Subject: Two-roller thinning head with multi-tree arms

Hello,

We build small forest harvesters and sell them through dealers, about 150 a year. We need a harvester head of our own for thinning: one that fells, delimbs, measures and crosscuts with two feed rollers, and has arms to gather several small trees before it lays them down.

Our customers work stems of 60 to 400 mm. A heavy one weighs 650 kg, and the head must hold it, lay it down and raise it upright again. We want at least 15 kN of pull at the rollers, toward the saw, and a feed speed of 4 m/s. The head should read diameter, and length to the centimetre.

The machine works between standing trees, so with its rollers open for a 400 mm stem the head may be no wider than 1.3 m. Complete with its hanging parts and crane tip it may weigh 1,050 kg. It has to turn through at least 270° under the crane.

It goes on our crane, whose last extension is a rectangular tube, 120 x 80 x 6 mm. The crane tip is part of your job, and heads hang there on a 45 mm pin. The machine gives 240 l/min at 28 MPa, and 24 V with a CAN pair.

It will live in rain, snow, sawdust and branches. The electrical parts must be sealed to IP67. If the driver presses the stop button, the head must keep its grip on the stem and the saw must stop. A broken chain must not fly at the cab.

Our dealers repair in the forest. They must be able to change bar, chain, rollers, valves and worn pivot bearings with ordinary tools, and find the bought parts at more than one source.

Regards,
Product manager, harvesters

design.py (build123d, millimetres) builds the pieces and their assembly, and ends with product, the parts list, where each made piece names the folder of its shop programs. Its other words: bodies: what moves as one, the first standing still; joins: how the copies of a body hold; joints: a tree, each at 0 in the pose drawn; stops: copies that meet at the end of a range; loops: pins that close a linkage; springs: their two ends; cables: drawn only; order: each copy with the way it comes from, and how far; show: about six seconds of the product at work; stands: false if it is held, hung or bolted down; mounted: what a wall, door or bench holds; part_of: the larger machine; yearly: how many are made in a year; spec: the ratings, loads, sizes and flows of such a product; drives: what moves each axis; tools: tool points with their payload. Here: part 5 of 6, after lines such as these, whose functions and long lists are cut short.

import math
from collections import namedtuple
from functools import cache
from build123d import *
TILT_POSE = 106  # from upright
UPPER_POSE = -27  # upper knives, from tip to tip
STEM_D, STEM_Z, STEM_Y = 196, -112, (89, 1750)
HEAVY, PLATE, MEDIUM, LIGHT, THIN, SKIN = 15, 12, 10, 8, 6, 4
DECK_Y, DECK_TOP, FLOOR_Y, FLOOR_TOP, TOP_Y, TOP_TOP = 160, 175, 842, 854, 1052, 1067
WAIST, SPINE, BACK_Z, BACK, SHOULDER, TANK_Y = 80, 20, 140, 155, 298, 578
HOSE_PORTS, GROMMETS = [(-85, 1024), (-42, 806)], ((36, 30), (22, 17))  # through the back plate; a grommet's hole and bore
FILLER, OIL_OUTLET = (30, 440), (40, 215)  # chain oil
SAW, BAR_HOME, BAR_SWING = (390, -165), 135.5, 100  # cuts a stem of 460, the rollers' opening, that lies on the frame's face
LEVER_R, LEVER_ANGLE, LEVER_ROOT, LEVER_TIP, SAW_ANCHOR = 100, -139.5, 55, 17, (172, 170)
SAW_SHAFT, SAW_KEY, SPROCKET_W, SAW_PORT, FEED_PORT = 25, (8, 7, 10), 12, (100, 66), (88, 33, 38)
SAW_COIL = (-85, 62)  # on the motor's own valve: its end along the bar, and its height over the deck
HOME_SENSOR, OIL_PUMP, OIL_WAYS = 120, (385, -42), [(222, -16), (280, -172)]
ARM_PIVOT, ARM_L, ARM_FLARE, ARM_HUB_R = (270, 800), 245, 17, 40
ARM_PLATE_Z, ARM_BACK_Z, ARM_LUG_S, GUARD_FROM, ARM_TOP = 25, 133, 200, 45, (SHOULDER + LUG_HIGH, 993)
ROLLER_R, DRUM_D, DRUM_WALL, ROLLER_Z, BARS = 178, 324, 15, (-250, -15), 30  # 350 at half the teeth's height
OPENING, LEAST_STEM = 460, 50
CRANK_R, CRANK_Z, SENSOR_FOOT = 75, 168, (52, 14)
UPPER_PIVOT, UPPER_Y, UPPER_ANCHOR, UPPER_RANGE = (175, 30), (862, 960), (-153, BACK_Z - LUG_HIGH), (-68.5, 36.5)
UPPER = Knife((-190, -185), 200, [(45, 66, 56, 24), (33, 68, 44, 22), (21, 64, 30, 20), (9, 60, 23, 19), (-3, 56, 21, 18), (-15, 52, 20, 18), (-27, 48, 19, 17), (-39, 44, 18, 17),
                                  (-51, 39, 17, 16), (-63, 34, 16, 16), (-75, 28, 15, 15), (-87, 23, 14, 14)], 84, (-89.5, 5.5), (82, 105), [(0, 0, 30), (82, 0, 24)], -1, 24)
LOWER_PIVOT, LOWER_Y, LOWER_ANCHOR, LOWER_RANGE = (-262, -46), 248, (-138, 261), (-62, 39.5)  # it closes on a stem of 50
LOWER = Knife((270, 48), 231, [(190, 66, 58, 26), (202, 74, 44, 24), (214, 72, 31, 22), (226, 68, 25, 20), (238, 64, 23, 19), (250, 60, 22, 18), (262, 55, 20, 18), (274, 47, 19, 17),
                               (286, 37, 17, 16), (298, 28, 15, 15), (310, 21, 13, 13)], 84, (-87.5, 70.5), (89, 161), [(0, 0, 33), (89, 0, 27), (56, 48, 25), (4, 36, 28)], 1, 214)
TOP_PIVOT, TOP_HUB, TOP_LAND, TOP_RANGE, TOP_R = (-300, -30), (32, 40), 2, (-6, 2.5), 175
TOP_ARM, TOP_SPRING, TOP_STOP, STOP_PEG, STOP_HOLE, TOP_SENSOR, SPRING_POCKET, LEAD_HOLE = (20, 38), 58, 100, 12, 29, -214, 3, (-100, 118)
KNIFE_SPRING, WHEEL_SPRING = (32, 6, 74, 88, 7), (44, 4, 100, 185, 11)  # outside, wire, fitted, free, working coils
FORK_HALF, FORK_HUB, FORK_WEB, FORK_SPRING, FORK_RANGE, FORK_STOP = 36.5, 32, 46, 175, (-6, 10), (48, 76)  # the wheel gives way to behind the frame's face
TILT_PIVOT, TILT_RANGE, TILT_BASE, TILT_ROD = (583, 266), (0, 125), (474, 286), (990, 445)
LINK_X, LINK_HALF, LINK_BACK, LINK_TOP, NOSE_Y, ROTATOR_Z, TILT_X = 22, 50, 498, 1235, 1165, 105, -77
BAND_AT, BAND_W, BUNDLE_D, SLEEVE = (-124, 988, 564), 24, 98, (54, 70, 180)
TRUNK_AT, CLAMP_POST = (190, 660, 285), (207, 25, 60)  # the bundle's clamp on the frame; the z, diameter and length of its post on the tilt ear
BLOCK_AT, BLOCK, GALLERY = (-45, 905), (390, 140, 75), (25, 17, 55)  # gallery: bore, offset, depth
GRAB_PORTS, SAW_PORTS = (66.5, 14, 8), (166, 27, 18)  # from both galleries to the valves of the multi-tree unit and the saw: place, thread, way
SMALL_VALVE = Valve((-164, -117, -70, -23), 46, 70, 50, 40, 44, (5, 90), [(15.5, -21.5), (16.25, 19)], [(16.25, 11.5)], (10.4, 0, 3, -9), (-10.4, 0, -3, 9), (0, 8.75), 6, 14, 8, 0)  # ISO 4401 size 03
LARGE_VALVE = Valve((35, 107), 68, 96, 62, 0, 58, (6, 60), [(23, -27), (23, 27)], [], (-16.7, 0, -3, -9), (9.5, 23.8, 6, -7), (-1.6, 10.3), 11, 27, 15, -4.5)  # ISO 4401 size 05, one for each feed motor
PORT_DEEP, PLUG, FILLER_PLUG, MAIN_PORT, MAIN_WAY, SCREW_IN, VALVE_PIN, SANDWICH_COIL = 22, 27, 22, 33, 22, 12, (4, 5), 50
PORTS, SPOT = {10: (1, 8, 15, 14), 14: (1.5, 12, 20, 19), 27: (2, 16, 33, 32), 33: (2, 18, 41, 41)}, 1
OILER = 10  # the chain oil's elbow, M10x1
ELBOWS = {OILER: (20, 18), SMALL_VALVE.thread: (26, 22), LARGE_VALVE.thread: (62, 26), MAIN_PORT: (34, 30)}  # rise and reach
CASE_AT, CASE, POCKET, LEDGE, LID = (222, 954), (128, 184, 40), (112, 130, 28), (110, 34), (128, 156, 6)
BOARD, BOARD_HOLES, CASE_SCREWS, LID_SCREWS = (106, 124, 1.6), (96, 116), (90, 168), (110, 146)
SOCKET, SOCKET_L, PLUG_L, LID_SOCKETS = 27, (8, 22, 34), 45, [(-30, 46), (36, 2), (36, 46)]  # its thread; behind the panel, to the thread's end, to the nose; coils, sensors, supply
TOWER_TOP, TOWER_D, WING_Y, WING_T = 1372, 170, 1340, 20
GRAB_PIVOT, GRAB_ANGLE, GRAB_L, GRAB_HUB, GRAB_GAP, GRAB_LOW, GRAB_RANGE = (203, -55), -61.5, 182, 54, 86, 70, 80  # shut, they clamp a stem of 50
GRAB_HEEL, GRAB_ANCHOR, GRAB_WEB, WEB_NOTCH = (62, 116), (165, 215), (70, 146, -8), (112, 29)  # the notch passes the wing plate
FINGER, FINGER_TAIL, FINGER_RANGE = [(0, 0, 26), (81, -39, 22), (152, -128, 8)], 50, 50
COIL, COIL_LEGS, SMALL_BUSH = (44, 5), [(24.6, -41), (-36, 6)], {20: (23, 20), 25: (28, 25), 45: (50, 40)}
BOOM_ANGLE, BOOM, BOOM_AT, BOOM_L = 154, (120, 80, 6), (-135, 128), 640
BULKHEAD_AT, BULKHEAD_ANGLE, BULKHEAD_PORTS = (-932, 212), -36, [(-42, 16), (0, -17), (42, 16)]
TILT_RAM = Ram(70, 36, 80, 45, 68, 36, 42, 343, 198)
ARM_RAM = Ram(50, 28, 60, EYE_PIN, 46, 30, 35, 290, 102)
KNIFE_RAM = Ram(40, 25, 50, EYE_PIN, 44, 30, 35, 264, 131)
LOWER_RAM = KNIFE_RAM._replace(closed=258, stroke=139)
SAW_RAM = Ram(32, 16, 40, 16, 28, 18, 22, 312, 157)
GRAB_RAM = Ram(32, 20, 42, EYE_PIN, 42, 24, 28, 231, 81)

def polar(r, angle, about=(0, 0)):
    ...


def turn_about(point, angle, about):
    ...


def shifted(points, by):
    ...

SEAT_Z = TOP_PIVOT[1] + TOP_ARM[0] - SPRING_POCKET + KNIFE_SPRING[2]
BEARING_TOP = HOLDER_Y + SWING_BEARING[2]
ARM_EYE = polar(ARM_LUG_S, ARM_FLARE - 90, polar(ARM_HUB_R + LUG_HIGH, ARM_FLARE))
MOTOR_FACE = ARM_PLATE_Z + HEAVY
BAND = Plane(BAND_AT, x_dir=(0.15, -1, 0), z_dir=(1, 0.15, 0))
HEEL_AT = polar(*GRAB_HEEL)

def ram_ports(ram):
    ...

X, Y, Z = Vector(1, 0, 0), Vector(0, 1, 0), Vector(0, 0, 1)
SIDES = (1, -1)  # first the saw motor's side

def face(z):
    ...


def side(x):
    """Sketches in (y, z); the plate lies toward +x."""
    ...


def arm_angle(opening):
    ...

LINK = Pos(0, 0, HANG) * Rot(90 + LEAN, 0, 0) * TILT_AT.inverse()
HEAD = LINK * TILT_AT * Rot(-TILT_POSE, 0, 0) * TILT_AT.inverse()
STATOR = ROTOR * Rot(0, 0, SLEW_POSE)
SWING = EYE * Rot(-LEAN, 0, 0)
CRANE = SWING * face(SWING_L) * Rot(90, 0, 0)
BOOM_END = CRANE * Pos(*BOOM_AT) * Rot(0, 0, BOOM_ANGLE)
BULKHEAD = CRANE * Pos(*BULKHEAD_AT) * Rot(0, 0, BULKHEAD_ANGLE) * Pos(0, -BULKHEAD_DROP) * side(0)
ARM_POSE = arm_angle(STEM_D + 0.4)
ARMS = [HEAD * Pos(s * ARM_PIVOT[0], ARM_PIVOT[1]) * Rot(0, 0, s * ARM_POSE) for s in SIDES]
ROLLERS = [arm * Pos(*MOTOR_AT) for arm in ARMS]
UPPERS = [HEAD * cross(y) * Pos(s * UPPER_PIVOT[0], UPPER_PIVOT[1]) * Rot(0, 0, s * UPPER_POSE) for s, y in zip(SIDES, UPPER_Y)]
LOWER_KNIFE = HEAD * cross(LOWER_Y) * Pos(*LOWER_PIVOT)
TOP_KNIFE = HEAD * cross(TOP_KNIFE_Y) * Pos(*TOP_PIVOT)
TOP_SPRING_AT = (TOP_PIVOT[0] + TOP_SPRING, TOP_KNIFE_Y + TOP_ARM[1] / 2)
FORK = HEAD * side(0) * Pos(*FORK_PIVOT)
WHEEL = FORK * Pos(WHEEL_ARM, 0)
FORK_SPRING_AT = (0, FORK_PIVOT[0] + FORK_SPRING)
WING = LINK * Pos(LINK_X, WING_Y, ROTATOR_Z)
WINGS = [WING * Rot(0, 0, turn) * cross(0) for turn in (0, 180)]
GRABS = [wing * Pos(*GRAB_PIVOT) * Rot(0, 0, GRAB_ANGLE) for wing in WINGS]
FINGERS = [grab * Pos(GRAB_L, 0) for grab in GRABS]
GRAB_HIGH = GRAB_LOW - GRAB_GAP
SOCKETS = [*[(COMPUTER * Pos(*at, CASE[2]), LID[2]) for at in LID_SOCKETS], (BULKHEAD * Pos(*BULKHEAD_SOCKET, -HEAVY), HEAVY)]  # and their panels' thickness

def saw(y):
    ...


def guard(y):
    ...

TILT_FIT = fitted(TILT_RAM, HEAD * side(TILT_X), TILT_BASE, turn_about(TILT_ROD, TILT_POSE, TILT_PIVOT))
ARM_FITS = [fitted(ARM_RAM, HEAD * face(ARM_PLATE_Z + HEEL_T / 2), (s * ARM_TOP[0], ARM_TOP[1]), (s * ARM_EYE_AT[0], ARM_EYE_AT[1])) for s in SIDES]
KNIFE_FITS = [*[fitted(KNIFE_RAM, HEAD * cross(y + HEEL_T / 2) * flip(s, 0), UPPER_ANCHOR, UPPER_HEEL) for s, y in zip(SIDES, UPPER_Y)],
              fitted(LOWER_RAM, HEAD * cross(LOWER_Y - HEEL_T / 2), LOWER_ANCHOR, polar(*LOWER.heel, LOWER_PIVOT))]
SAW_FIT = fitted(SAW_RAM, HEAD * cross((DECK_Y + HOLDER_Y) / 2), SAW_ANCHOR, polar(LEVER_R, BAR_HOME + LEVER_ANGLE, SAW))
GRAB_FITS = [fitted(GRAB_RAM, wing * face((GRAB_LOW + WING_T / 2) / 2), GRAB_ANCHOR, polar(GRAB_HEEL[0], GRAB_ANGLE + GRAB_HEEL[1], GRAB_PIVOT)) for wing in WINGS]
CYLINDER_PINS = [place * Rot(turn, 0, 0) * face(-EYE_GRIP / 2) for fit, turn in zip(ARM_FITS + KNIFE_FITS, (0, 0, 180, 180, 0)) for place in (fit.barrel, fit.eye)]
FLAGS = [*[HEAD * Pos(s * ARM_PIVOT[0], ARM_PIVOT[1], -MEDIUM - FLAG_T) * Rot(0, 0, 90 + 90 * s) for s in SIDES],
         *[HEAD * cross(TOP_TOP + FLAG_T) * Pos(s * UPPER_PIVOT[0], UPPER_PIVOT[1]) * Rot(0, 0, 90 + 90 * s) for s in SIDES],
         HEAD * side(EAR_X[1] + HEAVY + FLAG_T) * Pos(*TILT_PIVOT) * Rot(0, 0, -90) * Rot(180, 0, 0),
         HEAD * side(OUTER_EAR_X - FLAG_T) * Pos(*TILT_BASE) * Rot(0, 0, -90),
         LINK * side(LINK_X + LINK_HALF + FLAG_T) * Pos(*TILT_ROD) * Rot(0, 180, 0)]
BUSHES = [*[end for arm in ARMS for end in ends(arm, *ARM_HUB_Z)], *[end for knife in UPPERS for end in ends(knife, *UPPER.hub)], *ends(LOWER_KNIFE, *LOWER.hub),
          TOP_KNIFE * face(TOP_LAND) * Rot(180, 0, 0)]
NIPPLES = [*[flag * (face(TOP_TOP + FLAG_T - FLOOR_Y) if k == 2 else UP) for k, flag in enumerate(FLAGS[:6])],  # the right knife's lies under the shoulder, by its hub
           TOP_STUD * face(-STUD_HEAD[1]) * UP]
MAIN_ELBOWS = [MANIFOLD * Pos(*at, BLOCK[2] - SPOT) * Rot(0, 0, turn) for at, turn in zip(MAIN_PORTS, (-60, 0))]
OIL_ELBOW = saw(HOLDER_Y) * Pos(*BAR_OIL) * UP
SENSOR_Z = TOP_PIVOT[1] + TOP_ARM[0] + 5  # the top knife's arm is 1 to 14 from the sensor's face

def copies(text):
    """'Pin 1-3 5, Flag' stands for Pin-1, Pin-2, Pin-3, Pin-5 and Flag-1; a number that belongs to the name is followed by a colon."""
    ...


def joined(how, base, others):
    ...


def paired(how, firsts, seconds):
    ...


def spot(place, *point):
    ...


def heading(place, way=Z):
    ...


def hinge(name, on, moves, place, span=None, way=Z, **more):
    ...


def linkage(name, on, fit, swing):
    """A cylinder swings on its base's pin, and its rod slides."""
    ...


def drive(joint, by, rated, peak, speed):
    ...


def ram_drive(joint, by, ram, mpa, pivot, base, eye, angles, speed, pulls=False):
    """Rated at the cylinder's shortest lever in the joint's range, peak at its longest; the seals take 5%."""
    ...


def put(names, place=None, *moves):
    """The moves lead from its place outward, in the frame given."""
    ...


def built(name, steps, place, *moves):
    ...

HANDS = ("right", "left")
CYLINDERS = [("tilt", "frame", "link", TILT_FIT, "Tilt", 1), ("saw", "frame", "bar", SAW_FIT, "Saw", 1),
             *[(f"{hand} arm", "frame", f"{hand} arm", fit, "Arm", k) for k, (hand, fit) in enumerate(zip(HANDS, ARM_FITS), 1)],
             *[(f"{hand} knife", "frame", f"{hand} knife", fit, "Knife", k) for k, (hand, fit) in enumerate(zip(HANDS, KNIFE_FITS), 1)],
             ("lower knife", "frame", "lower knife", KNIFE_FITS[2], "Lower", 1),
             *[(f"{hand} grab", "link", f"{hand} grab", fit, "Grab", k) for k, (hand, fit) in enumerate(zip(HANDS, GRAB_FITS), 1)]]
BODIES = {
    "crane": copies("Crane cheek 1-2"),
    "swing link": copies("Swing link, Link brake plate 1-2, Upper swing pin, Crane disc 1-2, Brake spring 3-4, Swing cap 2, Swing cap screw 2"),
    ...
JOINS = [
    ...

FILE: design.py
    *paired("press", "Cylinder pin 1-9, Base pin", "Cylinder lug 5, Arm plate 1, Cylinder lug 7, Arm plate 2, Cylinder lug 1, Right knife, Cylinder lug 4, Left knife, Lower knife, Cylinder lug 9"),
    *joined("weld", "Fork hub", "Fork cheek 1-2"), *joined("weld", "Fork web", "Fork cheek 1-2"), *joined("press", "Fork hub", "Fork bush 1-2"),
    *joined("press", "Measuring wheel", "Wheel bearing outer ring 1-2"), *joined("glue", "Measuring wheel", "Pole ring"),
    *joined("weld", "Hood shell", "Hood top, Hood rim 1-2, Hood apron, Latch nut 1-8"), *joined("weld", "Hood top", "Crown cheek 1-2"), *joined("weld", "Hood crown", "Crown cheek 1-2"),
    *paired("snap", "Circlip 25: 1-17, Circlip 20: 1-3, Circlip 16: 1-2, Base clip",
            "Grab pin 1-4, Cylinder pin 1-9, Grab pin 5-6, Anchor pin 1-2, Fork pin 1-2, Wheel axle, Saw stud 1-2, Base pin"),
]

STEM_TRAVEL, SIDE_SWING, FORE_SWING = (-300, 1150), (-58.4, 111.3), (-96.6, 76.6)
JOINTS = [
    # The sprung brakes of the two swing pins damp the head's swinging, and let it hang where its weight and the stem put it
    hinge("side swing", "crane", "swing link", CRANE, SIDE_SWING, holds_by=copies("Crane disc 1, Crane cheek 1")),
    hinge("fore swing", "swing link", "rotator", SWING * side(0), FORE_SWING, holds_by=copies("Brake lining 1, Link brake plate 1")),
    hinge("slew", "rotator", "link", STATOR * face(90), (-150, 150)),
    hinge("tilt", "link", "frame", LINK * side(LINK_X) * Pos(*TILT_PIVOT), [a - TILT_POSE for a in TILT_RANGE], -Z),
    hinge("lower knife", "frame", "lower knife", LOWER_KNIFE, LOWER_RANGE),
    hinge("top knife", "frame", "top knife", TOP_KNIFE * face(-14), TOP_RANGE),
    hinge("fork", "frame", "fork", FORK, FORK_RANGE),
    hinge("measuring wheel", "fork", "wheel", WHEEL),
    hinge("bar swing", "frame", "bar", saw(BEARING_TOP - 10), (0, BAR_SWING)),
    hinge("saw", "frame", "sprocket", saw(DECK_Y)),
    {"name": "stem", "type": "slide", "on": "frame", "moves": "stem", "at": spot(HEAD, 0, ARM_PIVOT[1] - ARM_L, STEM_Z), "axis": heading(HEAD, Y), "range": list(STEM_TRAVEL), "loose": True},
]

SUPPLY, ARM_MPA, KNIFE_MPA, BAR_MPA = 28, 18, 20, 3
ARM_RANGE = (arm_angle(LEAST_STEM), arm_angle(OPENING))
DRIVES = [drive("slew", "Rotator housing, Rotator shaft", 2000, 2500, 150), drive("saw", "Saw motor, Saw shaft", 45, 84, 54000),
          ram_drive("tilt", "Tilt barrel, Tilt rod", TILT_RAM, SUPPLY, TILT_PIVOT, TILT_BASE, TILT_ROD, TILT_RANGE, 90),
          ram_drive("lower knife", "Lower barrel, Lower rod", LOWER_RAM, KNIFE_MPA, LOWER_PIVOT, LOWER_ANCHOR, polar(*LOWER.heel, LOWER_PIVOT), LOWER_RANGE, 120),
          ram_drive("bar swing", "Saw barrel, Saw rod", SAW_RAM, BAR_MPA, SAW, SAW_ANCHOR, polar(LEVER_R, BAR_HOME + LEVER_ANGLE, SAW), (0, BAR_SWING), 100, pulls=True)]

STOPS = [{"joint": joint, "at": at, "between": copies(pair_)} for joint, ends_, pair_ in (
    ("tilt", [TILT_RANGE[0] - TILT_POSE], "Inner strap, Tilt stop"), ("bar swing", [0], "Bar holder, Home stop"),
    ("top knife", TOP_RANGE[:1], "Top knife, Stop peg"), ("top knife", TOP_RANGE[1:], "Top knife, Knife stop"), ("fork", FORK_RANGE, "Fork cheek 1, Fork pin 2"),
    ("fore swing", FORE_SWING, "Rotator housing, Swing link"), ("side swing", SIDE_SWING[:1], "Rotator housing, Crane cheek 1"), ("side swing", SIDE_SWING[1:], "Swing link, Crane cheek 2")) for at in ends_]

SPRINGS = [{"copy": "Knife spring-1", "from": ["frame", spot(HEAD, *TOP_SPRING_AT, SEAT_Z)], "to": ["top knife", spot(HEAD, *TOP_SPRING_AT, SEAT_Z - KNIFE_SPRING[2])]},
           {"copy": "Wheel spring-1", "from": ["frame", spot(HEAD, *FORK_SPRING_AT, BACK_Z)], "to": ["fork", spot(HEAD, *FORK_SPRING_AT, BACK_Z - WHEEL_SPRING[2])]}]

for k, (hand, s) in enumerate(zip(HANDS, SIDES), 1):
    two = f"{2 * k - 1}-{2 * k}"
    BODIES |= {
        f"{hand} arm": copies(f"Arm plate {k}, Arm back {k}, Arm hub {k}, Arm guard {k}, Cylinder lug {10 + k}, Crank post {k}, Feed motor {k}, "
                              f"Motor screw {8 * k - 7}-{8 * k}, Pivot bush {two}, Cylinder pin {2 * k}, Circlip 25: {4 + 2 * k}"),
        f"{hand} roller": copies(f"Feed shaft {k}, Roller drum {k}, Roller disc {k}, Roller ring {k}, Grip bar {BARS * (k - 1) + 1}-{BARS * k}, Roller bolt {10 * k - 9}-{10 * k}"),
        f"{hand} knife": copies(f"{hand.title()} knife, Pivot bush {2 * k + 3}-{2 * k + 4}, Cylinder pin {4 + 2 * k}, Circlip 25: {8 + 2 * k}"),
        f"{hand} grab": copies(f"Grab plate {two}, Grab web {k}, Anchor boss {2 + k}, Heel sleeve {k}, Grab pin {two} {4 + k}, Circlip 25: {two} {13 + k}, Finger sleeve {k}, Finger spring {k}"),
        f"{hand} finger": copies(f"Grab finger {k}"), f"{hand} crank": copies(f"Sensor crank {k}")}
    JOINS += [*joined("weld", f"Arm hub {k}", f"Arm plate {k}, Arm back {k}"), *joined("weld", f"Arm guard {k}", f"Arm plate {k}, Arm back {k}, Cylinder lug {10 + k}"),
              *joined("weld", f"Arm back {k}", f"Crank post {k}"), *joined("weld", f"Grab web {k}", f"Grab plate {two}"), *joined("weld", f"Grab plate {2 * k - 1}", f"Anchor boss {2 + k}"),
              *joined("weld", f"Roller drum {k}", f"Roller disc {k}, Roller ring {k}, Grip bar {BARS * (k - 1) + 1}-{BARS * k}")]
    JOINTS += [hinge(f"{hand} arm", "frame", f"{hand} arm", ARMS[k - 1] * face(BACK / 2), [a - ARM_POSE for a in ARM_RANGE], Z * s),
               hinge(f"{hand} crank", "frame", f"{hand} crank", ARMS[k - 1] * face(BACK + 36), [ARM_RANGE[0] - ARM_POSE - 2, ARM_RANGE[1] - ARM_POSE + 2], Z * s),
               hinge(f"{hand} feed", f"{hand} arm", f"{hand} roller", ROLLERS[k - 1], way=Z * s),
               hinge(f"{hand} knife", "frame", f"{hand} knife", UPPERS[k - 1] * face(-40), [a - UPPER_POSE for a in UPPER_RANGE], Z * s),
               hinge(f"{hand} grab", "link", f"{hand} grab", GRABS[k - 1] * face(25), (0, GRAB_RANGE), -Z),
               hinge(f"{hand} finger", f"{hand} grab", f"{hand} finger", FINGERS[k - 1] * face(GRAB_LOW - 8), (0, FINGER_RANGE), -Z)]
    DRIVES += [drive(f"{hand} feed", f"Feed motor {k}, Feed shaft {k}", 1600, 1780, 1638),
               ram_drive(f"{hand} arm", f"Arm barrel {k}, Arm rod {k}", ARM_RAM, ARM_MPA, ARM_PIVOT, ARM_TOP, shifted([ARM_EYE], ARM_PIVOT)[0], ARM_RANGE, 60),
               ram_drive(f"{hand} knife", f"Knife barrel {k}, Knife rod {k}", KNIFE_RAM, KNIFE_MPA, UPPER_PIVOT, UPPER_ANCHOR, polar(*UPPER.heel, UPPER_PIVOT), UPPER_RANGE, 120),
               ram_drive(f"{hand} grab", f"Grab barrel {k}, Grab rod {k}", GRAB_RAM, SUPPLY, GRAB_PIVOT, GRAB_ANCHOR, shifted([turn_about(HEEL_AT, GRAB_ANGLE, (0, 0))], GRAB_PIVOT)[0], (-GRAB_RANGE, 0), 90)]
    STOPS += [{"joint": f"{hand} finger", "at": at, "between": copies(f"Grab finger {k}, Grab web {k}")} for at in (0, FINGER_RANGE)]
    SPRINGS += [{"copy": f"Finger spring-{k}", "from": [f"{hand} grab", spot(FINGERS[k - 1], *COIL_LEGS[1], GRAB_HIGH - 6)], "to": [f"{hand} finger", spot(FINGERS[k - 1], *COIL_LEGS[0], GRAB_LOW - 10)]}]

JOINTS += [joint for name, base, _, fit, _, _ in CYLINDERS for joint in linkage(name, base, fit, 110 if name == "tilt" else 30)]
LOOPS = [{"between": [f"{name} rod", moved], "at": spot(fit.eye), "axis": heading(fit.eye)} for name, _, moved, fit, _, _ in CYLINDERS]
LOOPS += [{"between": [f"{hand} crank", f"{hand} arm"], "type": "slot", "at": spot(arm, 0, -CRANK_R, CRANK_Z + THIN / 2), "axis": heading(arm), "along": heading(arm, Y)} for hand, arm in zip(HANDS, ARMS)]


# ---------------------------------------------------------------- hoses and cables

WRAP_STEPS = 6  # points on a turn of a spiral wrap


def waypoint(body, at, way):
    return [body, [round(c, 1) for c in at], [round(c, 3) for c in way.normalized()]]


def cable(d, finish, *legs, bend=3.4):
    """Each leg is a body, a frame and corners in that frame; the corners are rounded to bend x d, or as far as their neighbours let them."""
    corners = [(body, Vector(spot(place, *point))) for body, place, *points in legs for point in points]
    ways = [(b[1] - a[1]) for a, b in zip(corners, corners[1:])]
    wants = [0, *[bend * d * math.tan(math.radians(a.get_angle(b)) / 2) for a, b in zip(ways, ways[1:])], 0]
    shares = [min(1, 0.98 * way.length / max(wants[k] + wants[k + 1], 1e-9)) for k, way in enumerate(ways)]
    through = [(*corners[0], ways[0])]
    for k in range(1, len(ways)):
        (body, here), leg = corners[k], wants[k] * min(shares[k - 1], shares[k])
        through += [(body, here - ways[k - 1].normalized() * leg, ways[k - 1]), (body, here + ways[k].normalized() * leg, ways[k])]
    through.append((*corners[-1], ways[-1]))
    kept = [p for p, q in zip(through, through[1:]) if (p[1] - q[1]).length > d] + through[-1:]
    kept[0] = through[0]
    return {"d": d, "finish": finish, "through": [waypoint(*point) for point in kept]}


def hose(d, *legs):
    return cable(d, "#1d2126 rubber", *legs)


def lead(d, *legs):
    return cable(d, "black plastic", *legs)


def wrapped(d, pitch, *legs):
    """A bundle, and the seam of its spiral wrap; each leg is a body, a frame and stations (place, way).
    It bends freely between the legs; there and inside the frame the seam is left off."""
    through, seams = [], []
    for body, place, *stations in legs:
        marks = [(Vector(spot(place, *at)), Vector(heading(place, Vector(way).normalized()))) for at, way in stations]
        path = Wire([Edge.make_bezier(a, a + u * (b - a).length / 3, b - v * (b - a).length / 3, b) for (a, u), (b, v) in zip(marks, marks[1:])])
        count, out, seam = WRAP_STEPS * round(path.length / pitch), Plane(path @ 0, z_dir=path % 0).x_dir, []
        for k in range(count + 1):
            at, way = path @ (k / count), path % (k / count)
            out = (out - way * out.dot(way)).normalized()
            through += [waypoint(body, at, way)] * (k % WRAP_STEPS == 0)
            seam.append(waypoint(body, at + out * (d / 2), way * pitch + way.cross(out) * math.pi * d))
            out = out.rotate(Axis((0, 0, 0), way), 360 / WRAP_STEPS)
        seams += [{"d": round(pitch / 12), "finish": "#08090a plastic", "through": seam}] * (body != "frame")
    return [{"d": d, "finish": "#2b3138 plastic", "through": through}, *seams]


def backward(legs):
    return [(body, place, *points[::-1]) for body, place, *points in legs[::-1]]


def framed(*points):
    return ("frame", HEAD, *points)


def port_of(name, fit, end, way, out):
    """Into a cylinder's base (0) or rod-end (1) port, from so far out."""
    along = Vector(ram_ports(fit.ram)[end], 0, 0)
    return (f"{name} barrel", fit.barrel, tuple(along + way * (fit.ram.tube / 2 + out)), tuple(along + way * fit.ram.tube / 2))


def banjo(k, end):
    """From the front into the banjo on an upper knife cylinder's port."""
    at = Vector(ram_ports(KNIFE_RAM)[end], 0, -KNIFE_RAM.tube / 2 - 5)
    return (f"{HANDS[k]} knife barrel", KNIFE_FITS[k].barrel, tuple(at - Y * 28), tuple(at))


PORT_Z, OVER_Z, HARNESS_Z, LOW_Z = BACK + BLOCK[2] - PORT_DEEP, 351, (328, 300, 310), BACK + 7
VALVE_X = dict(zip(("lower knife", "arms", "upper knives", "tilt", "left feed", "right feed"), (BLOCK_AT[0] + x + valve.way_at for valve in (SMALL_VALVE, LARGE_VALVE) for x in valve.at)))
VALVE_X |= {"grab": BLOCK_AT[0] + GRAB_PORTS[0], "saw": BLOCK_AT[0] + SAW_PORTS[0]}
TRUNK_END, THIN_END = Vector(TRUNK_AT[0], 720, TRUNK_AT[2]), Vector(218, 690, 208)  # where the two bundles' wraps end
GALLERY_Z, WRAP_Y, WRAP_Z, WRAP_X, WRAP_D = BACK + BLOCK[2] - GALLERY[2], 745, 208, 120, 54


def a_port(name, valve=SMALL_VALVE, z=PORT_Z):
    return (VALVE_X[name], BLOCK_AT[1] - BLOCK[1] / 2 + SPOT - 12 - valve.thread, z)


def b_port(name, valve=SMALL_VALVE, z=PORT_Z):
    """The elbow's tip, and the way back over the valve."""
    rise, reach = ELBOWS[valve.thread]
    x, y = VALVE_X[name], BLOCK_AT[1] + BLOCK[1] / 2 - SPOT + rise
    return [(x, y, z + reach), (x, y, OVER_Z)]


def to_shoulder(name, u, end):
    """A valve's A (0) or B (1) hose, as far as the inside of the large grommet."""
    x, (px, py) = VALVE_X[name], shifted([(u, 6.5 - 13 * end)], HOSE_PORTS[0])[0]
    way = [b_port(name)[0], (x, b_port(name)[0][1], 315 + 2 * u), (px, py, 315 + 2 * u)] if end else [a_port(name), (x, 772, PORT_Z), (x + 22, 772, OVER_Z), (x + 22, py - 60, OVER_Z), (px, py, OVER_Z)]
    return [*way, (px, py, BACK_Z - 8)]


def to_arm(s, end, v):
    """Out of the shoulder, and in at the end of the guard over the cylinder's pipes."""
    k = SIDES.index(s)
    return [framed((s * 240, 1038 + v, 104 + 14 * end), (s * 285, 1000 + v, 104 + 14 * end)), (f"{HANDS[k]} arm barrel", ARM_FITS[k].barrel, (0, v, 46 + 12 * end), (40, v, 42 + 12 * end))]


def from_plug(k):
    """Up from one of the computer's plugs."""
    x, y = CASE_AT[0] + LID_SOCKETS[k][0], CASE_AT[1] + LID_SOCKETS[k][1]
    return [(x, y, BACK + CASE[2] + SOCKET_L[1] + PLUG_L), (x, y, HARNESS_Z[k])]


def coil_leads(valve):
    plug, top = valve.long / 2 + 12, BACK + BLOCK[2] + valve.base + valve.coil + 15
    return [lead(5, framed((BLOCK_AT[0] + x + 25, BLOCK_AT[1], HARNESS_Z[0]), (BLOCK_AT[0] + x, BLOCK_AT[1] + v * (plug - 25), top), (BLOCK_AT[0] + x, BLOCK_AT[1] + v * plug, top)))
            for x in valve.at for v in SIDES]


def sandwich_lead(x):
    y, z = BLOCK_AT[1] - SMALL_VALVE.long / 2 - SANDWICH_COIL, BACK + BLOCK[2] + SMALL_VALVE.base / 2
    return lead(5, framed((x + 25, BLOCK_AT[1], HARNESS_Z[0]), (x + 23, y - 22, HARNESS_Z[0]), (x, y - 22, z), (x, y, z)))


def at_saw_motor(*points):
    return ("frame", saw(DECK_TOP), *points)


# Both bundles turn into the frame near the tilt's axis, so that they are about as long with the head upright as with it down.
BAND_ENDS = [(tuple(BAND.from_local_coords((0, 0, s * (BAND_W / 2 + 4)))), tuple(BAND.z_dir)) for s in (-1, 1)]
MAIN_BUNDLE = wrapped(BUNDLE_D, 55, ("crane", CRANE, ((-712, 10, 46), (0.15, -0.95, 0.25)), ((-620, -530, 205), (0.1, -0.95, 0.25))),
                      ("link", LINK, ((-620, 1000, 390), (0.2, -0.9, 0.3)), ((-410, 850, 500), (0.95, 0.1, 0.3)), BAND_ENDS[0]),
                      ("link", LINK, BAND_ENDS[1], ((65, 970, 562), (0.85, -0.5, 0.05)), ((295, 705, 620), (0.1, -0.85, -0.5))),
                      framed(((TRUNK_AT[0], 570, 305), (-0.15, 0.9, -0.45)), ((TRUNK_AT[0], TRUNK_AT[1] - 15, TRUNK_AT[2]), (0, 1, 0)), (tuple(TRUNK_END), (0, 1, 0))))
THIN_BUNDLE = wrapped(40, 32, framed((tuple(THIN_END), (0, -1, 0)), (tuple(THIN_END - Y * 80), (0, -1, 0)), ((240, 515, 235), (0.45, -0.7, 0.55))),
                      ("link", LINK, ((340, 745, 770), (0.05, 0.65, 0.75)), ((48, 1340, 492), (-0.6, 0.55, -0.55))))
FEED_WRAPS = [hose(WRAP_D, framed((s * WRAP_X, WRAP_Y, WRAP_Z), (s * reach, WRAP_Y, WRAP_Z), (s * (reach + 15), 700, 420)), (f"{hand} arm", arm, (0, -ARM_L, 380), (0, -ARM_L, MOTOR_FACE + 90)))
              for hand, s, arm, reach in zip(HANDS, SIDES, ARMS, (330, 270))]
HOSES = [
    *[hose(34, ("crane", BULKHEAD, (u, v, 12 + MAIN_PORT), (u, v, 150 + u)), ("crane", CRANE, (-722 + u * 0.7, 30, 40 + v), (-706 + u * 0.6, -40, 50 + v))) for u, v in BULKHEAD_PORTS],
    *MAIN_BUNDLE,
    hose(34, framed(tuple(TRUNK_END + (-18, -30, -10)), (172, 800, 266)), ("frame", MAIN_ELBOWS[0], (60, 0, ELBOWS[MAIN_PORT][0]), (ELBOWS[MAIN_PORT][1], 0, ELBOWS[MAIN_PORT][0]))),
    hose(34, framed(tuple(TRUNK_END + (20, -30, -5)), (255, 820, 275)), ("frame", MAIN_ELBOWS[1], (130, 0, ELBOWS[MAIN_PORT][0]), (ELBOWS[MAIN_PORT][1], 0, ELBOWS[MAIN_PORT][0]))),
    # rotator, from the crane
    *[hose(16, ("crane", BOOM_END, (BOOM_L, 12 * s, -48), (230, 12 * s, -48), (120, 12 * s, -84)), ("crane", CRANE, (-120 + 14 * s, 110, -110), (16 * s, -10, -190)),
           ("rotator", STATOR, (16 * s, 230, 150), (16 * s, 200, 56), (16 * s, 99, 56))) for s in SIDES],
    # multi-tree unit: pressure and return from the block's side ports, a thin bundle to its valve, and from there to each cylinder
    hose(14, framed(a_port("grab", z=GALLERY_Z), (VALVE_X["grab"], 762, LOW_Z + 4), (170, 762, LOW_Z + 4), (210, 735, LOW_Z + 6), tuple(THIN_END + (-6, 0, -6)))),
    hose(14, framed((VALVE_X["grab"], 2 * BLOCK_AT[1] - a_port("grab")[1], GALLERY_Z), (VALVE_X["grab"], 1040, GALLERY_Z), (VALVE_X["grab"], 1040, OVER_Z), (VALVE_X["grab"], 790, OVER_Z),
                    (275, 770, 335), (260, 715, 250), tuple(THIN_END + (6, 0, 4)))),
    *THIN_BUNDLE,
    *[hose(14, ("link", LINK, (62, 1325, 500), (LINK_X + 18 * s, WING_Y + 26, 472), (LINK_X + 18 * s, WING_Y + 26, ROTATOR_Z + 253))) for s in SIDES],
    *[hose(10, ("link", WING, (30, 20, 206 + 18 * end), (118, 20, 206 + 18 * end), (114 + 14 * end, 18, 165 - 45 * end)), port_of("right grab", GRAB_FITS[0], end, -Y, 40)) for end in (0, 1)],
    *[hose(10, ("link", WING, (-30, 20, 224 - 18 * end), (-110 + 8 * end, 20, 224 - 18 * end)), port_of("left grab", GRAB_FITS[1], end, -Y, 50)) for end in (0, 1)],
    # feed: each motor has its own valve and 109 l/min, at 10 m/s in ways and hoses; a wrapped loop takes its two lines and a drain
    *[hose(25, framed(a_port(f"{hand} feed", LARGE_VALVE), (VALVE_X[f"{hand} feed"], WRAP_Y, PORT_Z - 12), (s * WRAP_X, WRAP_Y, WRAP_Z - 13))) for hand, s in zip(HANDS, SIDES)],
    *[hose(25, framed(*b_port(f"{hand} feed", LARGE_VALVE), (VALVE_X[f"{hand} feed"], 790, OVER_Z), (VALVE_X[f"{hand} feed"] - 10 * s, WRAP_Y + 8, 232), (s * WRAP_X, WRAP_Y, WRAP_Z + 13)))
      for hand, s in zip(HANDS, SIDES)],
    *FEED_WRAPS,
    *[hose(10, framed((s * WRAP_X, WRAP_Y + 18, WRAP_Z), (s * WRAP_X - 30 * s, WRAP_Y + 28, WRAP_Z + 40), (130, 775, 290), tuple(TRUNK_END + (-20, 0, 22)))) for s in SIDES],
    # saw: pressure and return go straight to the motor's own valve, which starts it and feeds the bar; without current it brakes the motor and brings the bar home
    *[hose(26, framed(*start, (140 + u, 600, 178), (150 + u, 400, 200), (165 + u, 268, 135 + u / 2), (255 + u, 243, 55 + u / 2)), at_saw_motor((SAW_PORT[0] + 55, v, -SAW_PORT[1]), (SAW_PORT[0], v, -SAW_PORT[1])))
      for u, v, start in ((0, 16, [a_port("saw", LARGE_VALVE, GALLERY_Z), (VALVE_X["saw"] + 2, 770, GALLERY_Z - 4), (140, 715, 169)]),
                          (30, -16, [*b_port("saw", LARGE_VALVE, GALLERY_Z), (VALVE_X["saw"], 830, OVER_Z), (150, 800, 200), (170, 770, 169), (170, 715, 169)]))],
    hose(12, at_saw_motor((58, 0, -78), (130, 0, -96)), framed((270, 272, 0), (266, 272, 105), (195, 340, 175), (205, 500, 178), (205, 800, 172), (210, 810, 320), tuple(TRUNK_END + (0, 0, 30)))),
    *[hose(8, at_saw_motor((FEED_PORT[0], v * FEED_PORT[1], -FEED_PORT[2]), (170, v * FEED_PORT[1] * 0.7, -FEED_PORT[2])),
           framed(*[(OIL_WAYS[0][0] - 3 * v, y, OIL_WAYS[0][1] - 3 * v) for y in (215, 140)]), port_of("saw", SAW_FIT, end, -Y, 34)) for end, v in ((0, 1), (1, -1))],
    # chain oil: a weighted hose follows the oil as the tank tips; the pump sends it through holder and pad into the bar's groove
    hose(8, framed((*OIL_OUTLET, BACK - 12), (*OIL_OUTLET, 70), (0, 260, HEAVY + 5), (0, 330, HEAVY + 5))),
    hose(8, framed((OIL_OUTLET[0] + 22, OIL_OUTLET[1], BACK + 26), (150, OIL_OUTLET[1], BACK + 26), (300, 205, 50), (OIL_PUMP[0] - 12, 205, OIL_PUMP[1] + 12))),
    hose(6, framed((OIL_PUMP[0], DECK_TOP + 82, OIL_PUMP[1]), (OIL_PUMP[0], 279, OIL_PUMP[1]), (300, 279, -50), (250, 270, -130), (OIL_WAYS[1][0], 230, OIL_WAYS[1][1]), (OIL_WAYS[1][0], 138, OIL_WAYS[1][1]), (215, 136, -160)),
         ("bar", OIL_ELBOW, (62, 0, ELBOWS[OILER][0]), (ELBOWS[OILER][1], 0, ELBOWS[OILER][0]))),
    # tilt
    *[hose(12, framed(*start, (TILT_X + u, 690, 168), (TILT_X + u, 410, 175)), ("tilt barrel", TILT_FIT.barrel, (30, 52, u), (100, 49, u), (150, 49, u)))
      for u, start in ((10, [a_port("tilt"), (VALVE_X["tilt"], 790, PORT_Z), (-60, 762, 168)]), (-10, [*b_port("tilt"), (-92, 830, OVER_Z), (-100, 790, 250), (-95, 775, 168)]))],
    # lower knife
    *[hose(10, framed(*start, (-142 - 12 * end, 690, 170), (-138 - 12 * end, 420, 200)), port_of("lower knife", KNIFE_FITS[2], end, -Z, 50))
      for end, start in enumerate(([a_port("lower knife"), (VALVE_X["lower knife"], 775, PORT_Z), (-185, 750, 168)],
                                   [*b_port("lower knife"), (-235, 790, OVER_Z), (-228, 790, 200), (-200, 750, 168)]))],
    # roller arms and upper knives: to the left cylinder, and from double banjos on its ports on to the right one
    *[hose(10, framed(*to_shoulder("arms", -6.5, end), (HOSE_PORTS[0][0] - 8, 1032, 100 - 12 * end)), *to_arm(-1, end, -6)) for end in (0, 1)],

    *[hose(10, *backward(to_arm(-1, end, 6)), *to_arm(1, end, 6)) for end in (0, 1)],
    *[hose(10, framed(*to_shoulder("upper knives", 6.5, end), (-72, 1030, 66 - 4 * end), *via), banjo(1, end)) for end, via in enumerate(([(20, 1020, 60)], []))],
    *[hose(10, *backward([banjo(1, end)]), banjo(0, end)) for end in (0, 1)],
]

# Electrics
#   +24 V, 15 A: from the base machine, behind the cab's stop button and door switch, which so cut every coil and the chain-oil pump, and unload the machine's oil pump;
#     with the CAN pair from the bulkhead's socket through the main bundle and plug 3 to J1. On the board: fuse F1, a surge diode, a converter for +5 V, 0.5 A
#     (controller, PWM chip and CAN transceiver), and a main switch, by which the controller cuts all outputs at once.
#   Coil harness, plug 1 to J2: 20 protected half-bridges, each with current feedback, switch the coils' high side; every coil's other end is on the return, so a
#     chafed core shorts and is switched off. 8 spool coils (0.8 A: lower knife, roller arms, upper knives, tilt), 4 feed coils (1.2 A), 3 pressure reducers, the tilt's float,
#     2 multi-tree coils, the saw's valve (0.8 A each) and the chain-oil pump (0.9 A). One coil of a spool works at a time: 11.3 A at most.
#   Sensor harness, plug 2 to J3: +24 V, return and an input each for the two diameter sensors, the top knife's and the bar's inductive sensors and the saw
#     motor's speed sensor, and two for the length sensor. Each lead holds all the cores of its coil or sensor.
#   The rotator's valve is on the base machine. Without current the spools centre, the seated checks hold knives, rollers and multi-tree arms where they are, the
#     counterbalance valve holds the tilt, and the saw stops and goes home. While a stem is fed, the knives' and arms' spools stay open to their reducers, so
#     that the cylinders follow it, and the knives' pressure drops to 6 MPa: 5 kN of drag against 18 kN of feed force.
SENSOR_FORKS, SENSOR_TOP = [(165, 790, LOW_Z), (40, 791, LOW_Z)], TOP_SPRING_AT[1]
LEADS = [
    lead(12, ("crane", SOCKETS[3][0], (0, 0, SOCKET_L[1] + PLUG_L), (0, 0, 165)), ("crane", CRANE, (-722, 30, 74), (-706, -40, 84))),
    *[lead(9, ("frame", place, (0, 0, BOARD[2] - POCKET[2]), (0, 0, -SOCKET_L[0]))) for place, _ in SOCKETS[:3]],
    lead(12, framed(*from_plug(2), (250, 860, 335), tuple(TRUNK_END + (22, 0, 26)))),
    lead(12, framed(*from_plug(0), (140, BLOCK_AT[1], HARNESS_Z[0]), (VALVE_X["lower knife"] + 25, BLOCK_AT[1], HARNESS_Z[0]))),
    *coil_leads(SMALL_VALVE), *coil_leads(LARGE_VALVE), *[sandwich_lead(BLOCK_AT[0] + x) for x in SMALL_VALVE.at],
    lead(5, framed((140, BLOCK_AT[1], HARNESS_Z[0]), (225, 840, 315), (262, 725, 255), tuple(THIN_END + (-4, 0, 10)))),
    *[lead(5, ("link", LINK, (48, 1338, 490), (LINK_X, WING_Y + 28, 465), (LINK_X, WING_Y + 28, 402), (LINK_X, WING_Y + 66, 385)), ("link", WING, *end))
      for end in ([(0, 66, 253)], [(28, 66, 262), (34, 66, 203), (16, 66, 203)])],
    *[lead(5, framed((140, BLOCK_AT[1], HARNESS_Z[0]), (150, 830, 320), (150, 800, LOW_Z), (122, 690, LOW_Z + u), (128, 400, 180 + u), (160, 262, 165 + u), (290, 270, 50 + u)), end)
      for u, end in ((0, framed((OIL_PUMP[0] - 12, 235, OIL_PUMP[1] + 12))), (6, at_saw_motor((90, -60, -95), (SAW_COIL[0] + 20, -60, -SAW_COIL[1]), (SAW_COIL[0] + 20, -18, -SAW_COIL[1]))))],
    lead(9, framed(*from_plug(1), (200, 850, HARNESS_Z[1]), (195, 810, 175), *SENSOR_FORKS)),
    *[lead(5, framed(fork, *via, (s * 215, 780, 190), (s * (ARM_PIVOT[0] - 22), ARM_PIVOT[1], 205))) for s, fork, via in zip(SIDES, SENSOR_FORKS, ([], [(-170, 791, LOW_Z)]))],
    lead(5, framed(SENSOR_FORKS[1], (-5, 800, 180), (*HOSE_PORTS[1], 182), (*HOSE_PORTS[1], 120), (-30, 755, 130), (52, 735, 130), (53, 700, 115), (51, 700, 82))),
    lead(5, framed(SENSOR_FORKS[1], (-170, 792, LOW_Z), (-222, 812, 205), (-258, 835, 215), (-262, 1030, 175), (*HOSE_PORTS[0], 185), (HOSE_PORTS[0][0], 1020, LEAD_HOLE[1]),
                   (LEAD_HOLE[0], 1044, LEAD_HOLE[1]), (LEAD_HOLE[0], SENSOR_TOP, LEAD_HOLE[1]), (TOP_SENSOR, SENSOR_TOP, LEAD_HOLE[1]), (TOP_SENSOR, SENSOR_TOP, SENSOR_Z + 90))),
    *[lead(5, framed(SENSOR_FORKS[0], (124 + u, 700, LOW_Z - 2), (124 + u, 470, LOW_Z - 2), (124 + u, 400, 165), (148 + u, 255, 150), (250, 262 + u, 80), (250, 262 + u, -20)), at_saw_motor(*end))
      for u, end in ((0, [(HOME_SENSOR + 50, 0, -47), (HOME_SENSOR, 0, -47), (HOME_SENSOR, 0, -41)]), (6, [(110, 40, -98), (45, 38, -76)]))],
]
CABLES = HOSES + LEADS


# ---------------------------------------------------------------- order of assembly

def flagged(k, pin, name=None):
    """A pin with its welded flag, its bolt and, if it is drilled for grease, its nipple."""
    flag, bolt = FLAGS[k - 1], f"Arm flag bolt {k}" if k < 3 else f"Flag bolt {k - 2}"
    steps = [*built(f"flagged pin {k}", [put(pin), put(name or f"Pin flag {k}", flag, -Z * 40)], flag, -Z * 260), put(bolt, flag, -Z * 60)]
    return steps + [put(f"Grease nipple {k}", NIPPLES[k - 1], Z * 60)] * (k < len(FLAGS))


def bushed(place, first):
    return [put(f"Pivot bush {first}", place[first - 1], -Z * 60), put(f"Pivot bush {first + 1}", place[first], -Z * 60)]


def pinned(k, *moves):
    """A cylinder's pin, and its circlip from the other side; the moves are the circlip's, after it has left the pin."""
    pin = CYLINDER_PINS[k - 1]
    return [put(f"Cylinder pin {k}", pin, -Z * 150), put(f"Circlip 25: {k + 4}", HEAD, (Vector(heading(HEAD.inverse() * pin)) * (8 if moves else 60)), *moves)]


def arm_steps(k, s):
    arm, two = ARMS[k - 1], 2 * k - 1
    roller = [put(f"Roller drum {k}"), put(f"Roller disc {k}", arm, -Z * 160), put(f"Roller ring {k}", arm, -Z * 60), put(f"Grip bar {BARS * (k - 1) + 1}-{BARS * k}", arm, -Z * 260)]
    steps = [put(f"Arm plate {k}"), put(f"Arm hub {k}", arm, Z * 60), put(f"Arm guard {k}", arm, Z * 140), put(f"Cylinder lug {10 + k}", arm, X * 120 * s), put(f"Arm back {k}", arm, Z * 60),
             put(f"Crank post {k}", arm, Z * 40), *bushed(BUSHES, two), put(f"Feed motor {k}, Feed shaft {k}", arm, Z * 330), put(f"Motor screw {8 * k - 7}-{8 * k}", arm, Z * 140)]
    return [*built(f"arm {k}", steps, HEAD, X * 500 * s), *flagged(k, f"Arm pin {k}"), put(f"Arm barrel {k}, Arm rod {k}", HEAD, X * 300 * s), *pinned(two), *pinned(two + 1),
            put(f"Diameter sensor {k}, Sensor crank {k}", HEAD, Z * 200), put(f"Sensor screw {two}-{two + 1}", HEAD, Z * 200),
            *built(f"roller {k}", roller, arm, -Z * 200), put(f"Roller bolt {10 * k - 9}-{10 * k}", arm, -Z * 170)]


def grab_steps(k):
    grab, wing, two, way = GRABS[k - 1], WINGS[k - 1], 2 * k - 1, SIDES[k - 1]
    steps = [put(f"Grab plate {two}"), put(f"Anchor boss {2 + k}", grab, -Z * 40), put(f"Grab web {k}", grab, -Z * 40), put(f"Grab plate {two + 1}", grab, -Z * 40),
             put(f"Grab barrel {k}, Grab rod {k}", grab, Y * 200), put(f"Heel sleeve {k}", grab, Y * 100), put(f"Grab pin {4 + k}", grab, Z * 140 * way), put(f"Circlip 25: {13 + k}", grab, -Z * 40 * way),
             *built(f"coil {k}", [put(f"Finger sleeve {k}"), put(f"Finger spring {k}", grab, Z * 100)], grab, Z * 11, Y * 100), put(f"Grab finger {k}", grab, (X * 0.6 + Y * 0.8) * 200),
             put(f"Grab pin {two + 1}", grab, Z * 140 * way), put(f"Circlip 25: {two + 1}", grab, -Z * 40 * way)]
    return [*built(f"grab {k}", steps, wing, (X - Y) * 250), put(f"Grab pin {two}", grab, Z * 140 * way), put(f"Circlip 25: {two}", grab, -Z * 40 * way),
            put(f"Anchor pin {k}", wing, -Z * 100), put(f"Circlip 25: {15 + k}", wing, Z * 60)]


FRAME_STEPS = [
    put("Face plate"), put("Pivot pad 1-2", HEAD, -Z * 40), put("Spine side 1-2", HEAD, Z * 40), put("Tank lid", HEAD, Z * 160), put("Shoulder floor", HEAD, Y * 40),
    put("Back plate", HEAD, Z * 40), put("Cylinder lug 1-4", HEAD, -Z * 200), put("Shoulder side 1", HEAD, X * 60), put("Shoulder side 2", HEAD, -X * 60),
    put("Knife rib", HEAD, -Z * 100), put("Shoulder top", HEAD, Y * 40), put("Cylinder lug 5-6, Latch hook 1-2", HEAD, X * 100), put("Cylinder lug 7-8, Latch hook 3-4", HEAD, -X * 100),
    put("Spring seat, Knife rest, Knife stop, Shoulder cap 1-2", HEAD, Y * 80),
    put("Tilt ear 1-2", HEAD, Z * 100), put("Tilt stop", HEAD, Z * 100), put("Clamp post", HEAD, X * 40),
    put("Inner ear", HEAD, Z * 200), put("Outer ear", HEAD, Z * 200), put("Hose guard", HEAD, Z * 200), put("Hose guard cheek", HEAD, -X * 100),
    put("Saw deck", HEAD, -Y * 40), put("Bracket web", HEAD, -X * 300), put("Knife bracket", HEAD, -X * 200),
    *built("cylinder guard", [put("Cylinder guard"), put("Cylinder lug 9-10", guard(0), -X * 150)], HEAD, Z * 200),
    put("Duct wall", HEAD, -Z * 300), put("House front", HEAD, Y * 200), put("House back", HEAD, Y * 200), put("Duct roof, Roof post 1-4", HEAD, Y * 200),
    put("Saw stud 1, Home stop", HEAD, -Y * 60), put("Saw wall", HEAD, -Y * 60), put("Back wall", HEAD, -Y * 200),
    *built("saw floor", [put("Saw floor"), put("Plate spacer 1-7", HEAD, -Y * 40), put("Plate spacer 8-9", HEAD, Y * 40), put("Chain shield", HEAD, Y * 40)], HEAD, -Y * 100),
    put("Chain catcher", HEAD, -(X + Z) * 100),
]

FORK_STEPS = [
    put("Fork hub"), put("Fork cheek 1", FORK, Z * 30), put("Fork web", FORK, -Z * 100), put("Fork cheek 2", FORK, -Z * 30), put("Fork bush 1", FORK, -Z * 40), put("Fork bush 2", FORK, Z * 40),
    *built("wheel", [put("Measuring wheel"), put("Wheel bearing inner ring 1, Wheel bearing outer ring 1", FORK, -Z * 40), put("Wheel spacer 2", FORK, Z * 40),
                     put("Wheel bearing inner ring 2, Wheel bearing outer ring 2", FORK, Z * 40), put("Pole ring", FORK, Z * 40)], FORK, -Y * 150),
    put("Wheel spacer 1 3", FORK, -Y * 100), put("Wheel axle", FORK, -Z * 100), put("Circlip 20: 3", FORK, Z * 30), put("Length sensor", FORK, Z * 40), put("Length sensor nut", FORK, Z * 30),
    put("Spring spigot 2", FORK, Y * 60), put("Spigot screw 2", FORK, Y * 60),
]

SAW_STEPS = [  # the unit is built on the bench, and bolted under the deck by the motor's screws
    put("Bar holder"), put("Saw stud 2", HEAD, Y * 40),
    *built("swing hub", [put("Swing hub"), put("Swing bearing inner ring, Swing bearing outer ring", HEAD, -Y * 40)], HEAD, Y * 40), put("Holder screw 1-8", HEAD, Y * 50),
    put("Tension slide", HEAD, Y * 50), put("Tension bolt", saw(0), X * 60), put("Oil elbow", HEAD, Y * 40), put("Saw barrel, Saw rod", HEAD, Y * 40), put("Circlip 16: 2", HEAD, Y * 40),
    put("Saw sleeve", HEAD, Y * 60), put("Bearing cap", HEAD, -Y * 40), put("Bearing cap screw 1-8", HEAD, -Y * 40),
]

VALVE_STEPS = [
    put("Valve block"), put("Screw plug 1-2", HEAD, X * 40), put("Screw plug 3-4", HEAD, -X * 40), put("Small adaptor 1-4 6, Large adaptor 1-3", HEAD, -Y * 40),
    put("Small adaptor 5, Small elbow 2-5, Large elbow 1-3", HEAD, Y * 40), put("Main elbow 1-2", HEAD, Z * 40),
]

COMPUTER_STEPS = [
    put("Computer case"), put("Head board", HEAD, Z * 50), put("Board screw 1-4", HEAD, Z * 50), put("Lid gasket", HEAD, Z * 30),
    *built("computer lid", [put("Computer lid"), put("Panel socket 1-3", HEAD, -Z * 50), put("Socket nut 1-3", HEAD, Z * 40)], HEAD, Z * 30),
    put("Lid screw 1-4", HEAD, Z * 80), put("Harness plug 1-3", HEAD, Z * 40),
]

HOOD_STEPS = [
    put("Hood shell"), put("Hood top", HEAD, Y * 40), put("Hood rim 1", HEAD, X * 40), put("Hood rim 2", HEAD, -X * 40), put("Hood apron", HEAD, -Y * 100),
    put("Crown cheek 1-2", HEAD, Y * 40), put("Hood crown", HEAD, Y * 60), put("Latch nut 1-4", HEAD, -X * 40), put("Latch nut 5-8", HEAD, X * 40),
    put("Crown screw 1-2", HEAD, X * 40), put("Crown screw 3-4", HEAD, -X * 40),
]

LINK_STEPS = [
    put("Link side 1"), put("Outer strap, Inner strap", LINK, -X * 40), put("Link foot 1-2", LINK, -X * 100), put("Tilt hub", LINK, -X * 140), put("Link side 2", LINK, -X * 40),
    put("Link nose", LINK, -Z * 60), put("Rod sleeve", LINK, -X * 140), put("Link doubler", LINK, -X * 40), put("Tilt bush 1", LINK, -X * 60), put("Tilt bush 2", LINK, X * 60),
    put("Hose hook", LINK, Z * 40), put("Box floor 1", LINK, X * 40), put("Box floor 2", LINK, -X * 60), put("Box side 1", LINK, X * 40), put("Box side 2", LINK, -X * 40),
    put("Guard rail", LINK, Y * 80), *flagged(7, "Tilt stud", "Cylinder flag 2"),
    *built("lid 1", [put("Box lid 1"), put("Lid stay 1-2", LINK, -Y * 40)], LINK, Z * 350), *built("lid 2", [put("Box lid 2"), put("Lid stay 3-4", LINK, -Y * 40)], LINK, Z * 350),
    put("Lid bolt 1-2", LINK, X * 40), put("Lid bolt 3-4", LINK, -X * 40),
]

MULTI_TREE_STEPS = [
    put("Tower"), put("Wing plate", LINK, Y * 80), put("Stem saddle", LINK, -Z * 40), put("Grab hub 1", LINK, -Y * 100), put("Grab hub 2", LINK, Y * 100), put("Anchor boss 1", LINK, -Y * 40), put("Anchor boss 2", LINK, Y * 40),
    put("Grab bush 1 4", LINK, Y * 50), put("Grab bush 2 3", LINK, -Y * 50),
    *grab_steps(1), *grab_steps(2), put("Grab valve", LINK, Y * 40), put("Grab valve screw 1-2", LINK, Y * 120),
    *built("cowl", [put("Cowl"), put("Cowl nut 1-2", LINK, -Y * 40), put("Cowl end", LINK, Z * 60)], LINK, Y * 150), put("Cowl bolt 1-2", LINK, Z * 40),
    put("Cowl cheek 1", LINK, X * 20), put("Cowl cheek 2", LINK, -X * 20), put("Cowl bolt 3-4", LINK, X * 40), put("Cowl bolt 5-6", LINK, -X * 40),
]

CRANE_STEPS = [
    put("Boom end"), put("Boom collar", BOOM_END, -X * 120), put("Boom cap 1-2", CRANE, Z * 40), put("Crane cheek 2", CRANE, -Z * 40), put("Hose arm, Cheek web", CRANE, Z * 120),
    put("Crane cheek 1", CRANE, Z * 40), put("Crane eye, Boom pin 1-2", CRANE, Z * 150), put("Bulkhead cheek 2", CRANE, -Z * 40), put("Bulkhead", CRANE, Z * 120),
    put("Bulkhead cheek 1", CRANE, Z * 40), put("Panel socket 4", BULKHEAD, -Z * 120), put("Socket nut 4", BULKHEAD, Z * 60), put("Main adaptor 1-3", BULKHEAD, Z * 80),
    put("Union nut 1-3", BULKHEAD, -Z * 100), put("Harness plug 4", BULKHEAD, Z * 60), put("Hose arm bolt 1-2", CRANE, Z * 40),
    put("Crane bush 1", CRANE, -Z * 60), put("Crane bush 2", CRANE, Z * 60),
]

ORDER = [
    *FRAME_STEPS, put("Stop peg", HEAD, Y * 80), put("Top knife stud", HEAD, -Y * 70, -Z * 150), put("Grease nipple 7", HEAD, -Y * 20, -Z * 150),
    put("Filler plug, Small elbow 1, Large grommet, Small grommet 1", HEAD, Z * 200),
    put("Small grommet 2-4", HEAD, Y * 40),
    put("Spring spigot 1", HEAD, -Z * 200), put("Spigot screw 1", HEAD, -Z * 200),
    put("Wheel spring", HEAD, -Z * 200), put("Fork spacer 1", HEAD, X * 24, -Z * 100), put("Fork spacer 2", HEAD, -X * 24, -Z * 100),
    *built("fork", FORK_STEPS, HEAD, -Z * 200), put("Fork pin 1-2", HEAD, -X * 200), put("Circlip 20: 1-2", HEAD, X * 60),
    put("Spring guide", HEAD, -Z * 200), put("Knife spring", HEAD, -Z * 200), *built("top knife", [put("Top knife"), put("Pivot bush 11", HEAD, -Y * 50)], HEAD, Y * 100),
    put("End washer 2", HEAD, Y * 40), put("End bolt 2", HEAD, Y * 60), put("Proximity sensor 2", HEAD, Z * 150), put("Sensor nut 2", HEAD, Z * 100),
    put("Pocket cover 1-2", HEAD, -Z * 150), put("Cover screw 1-4", HEAD, -Z * 150),
    put("Knife barrel 1, Knife rod 1", KNIFE_FITS[0].barrel, X * 620), put("Knife barrel 2, Knife rod 2", KNIFE_FITS[1].barrel, X * 620), *pinned(5, -Z * 300), *pinned(7, -Z * 300),
    *built("right knife", [put("Right knife"), *bushed(BUSHES, 5)], HEAD, -Z * 400), put("Knife spacer 1", HEAD, -Z * 200), *flagged(3, "Right knife pin"), *pinned(6, X * 60, -Z * 300),
    *built("left knife", [put("Left knife"), *bushed(BUSHES, 7)], HEAD, -Z * 500), put("Knife spacer 2", HEAD, -Z * 80, -X * 300), *flagged(4, "Left knife pin"), *pinned(8, -X * 60, -Z * 300),
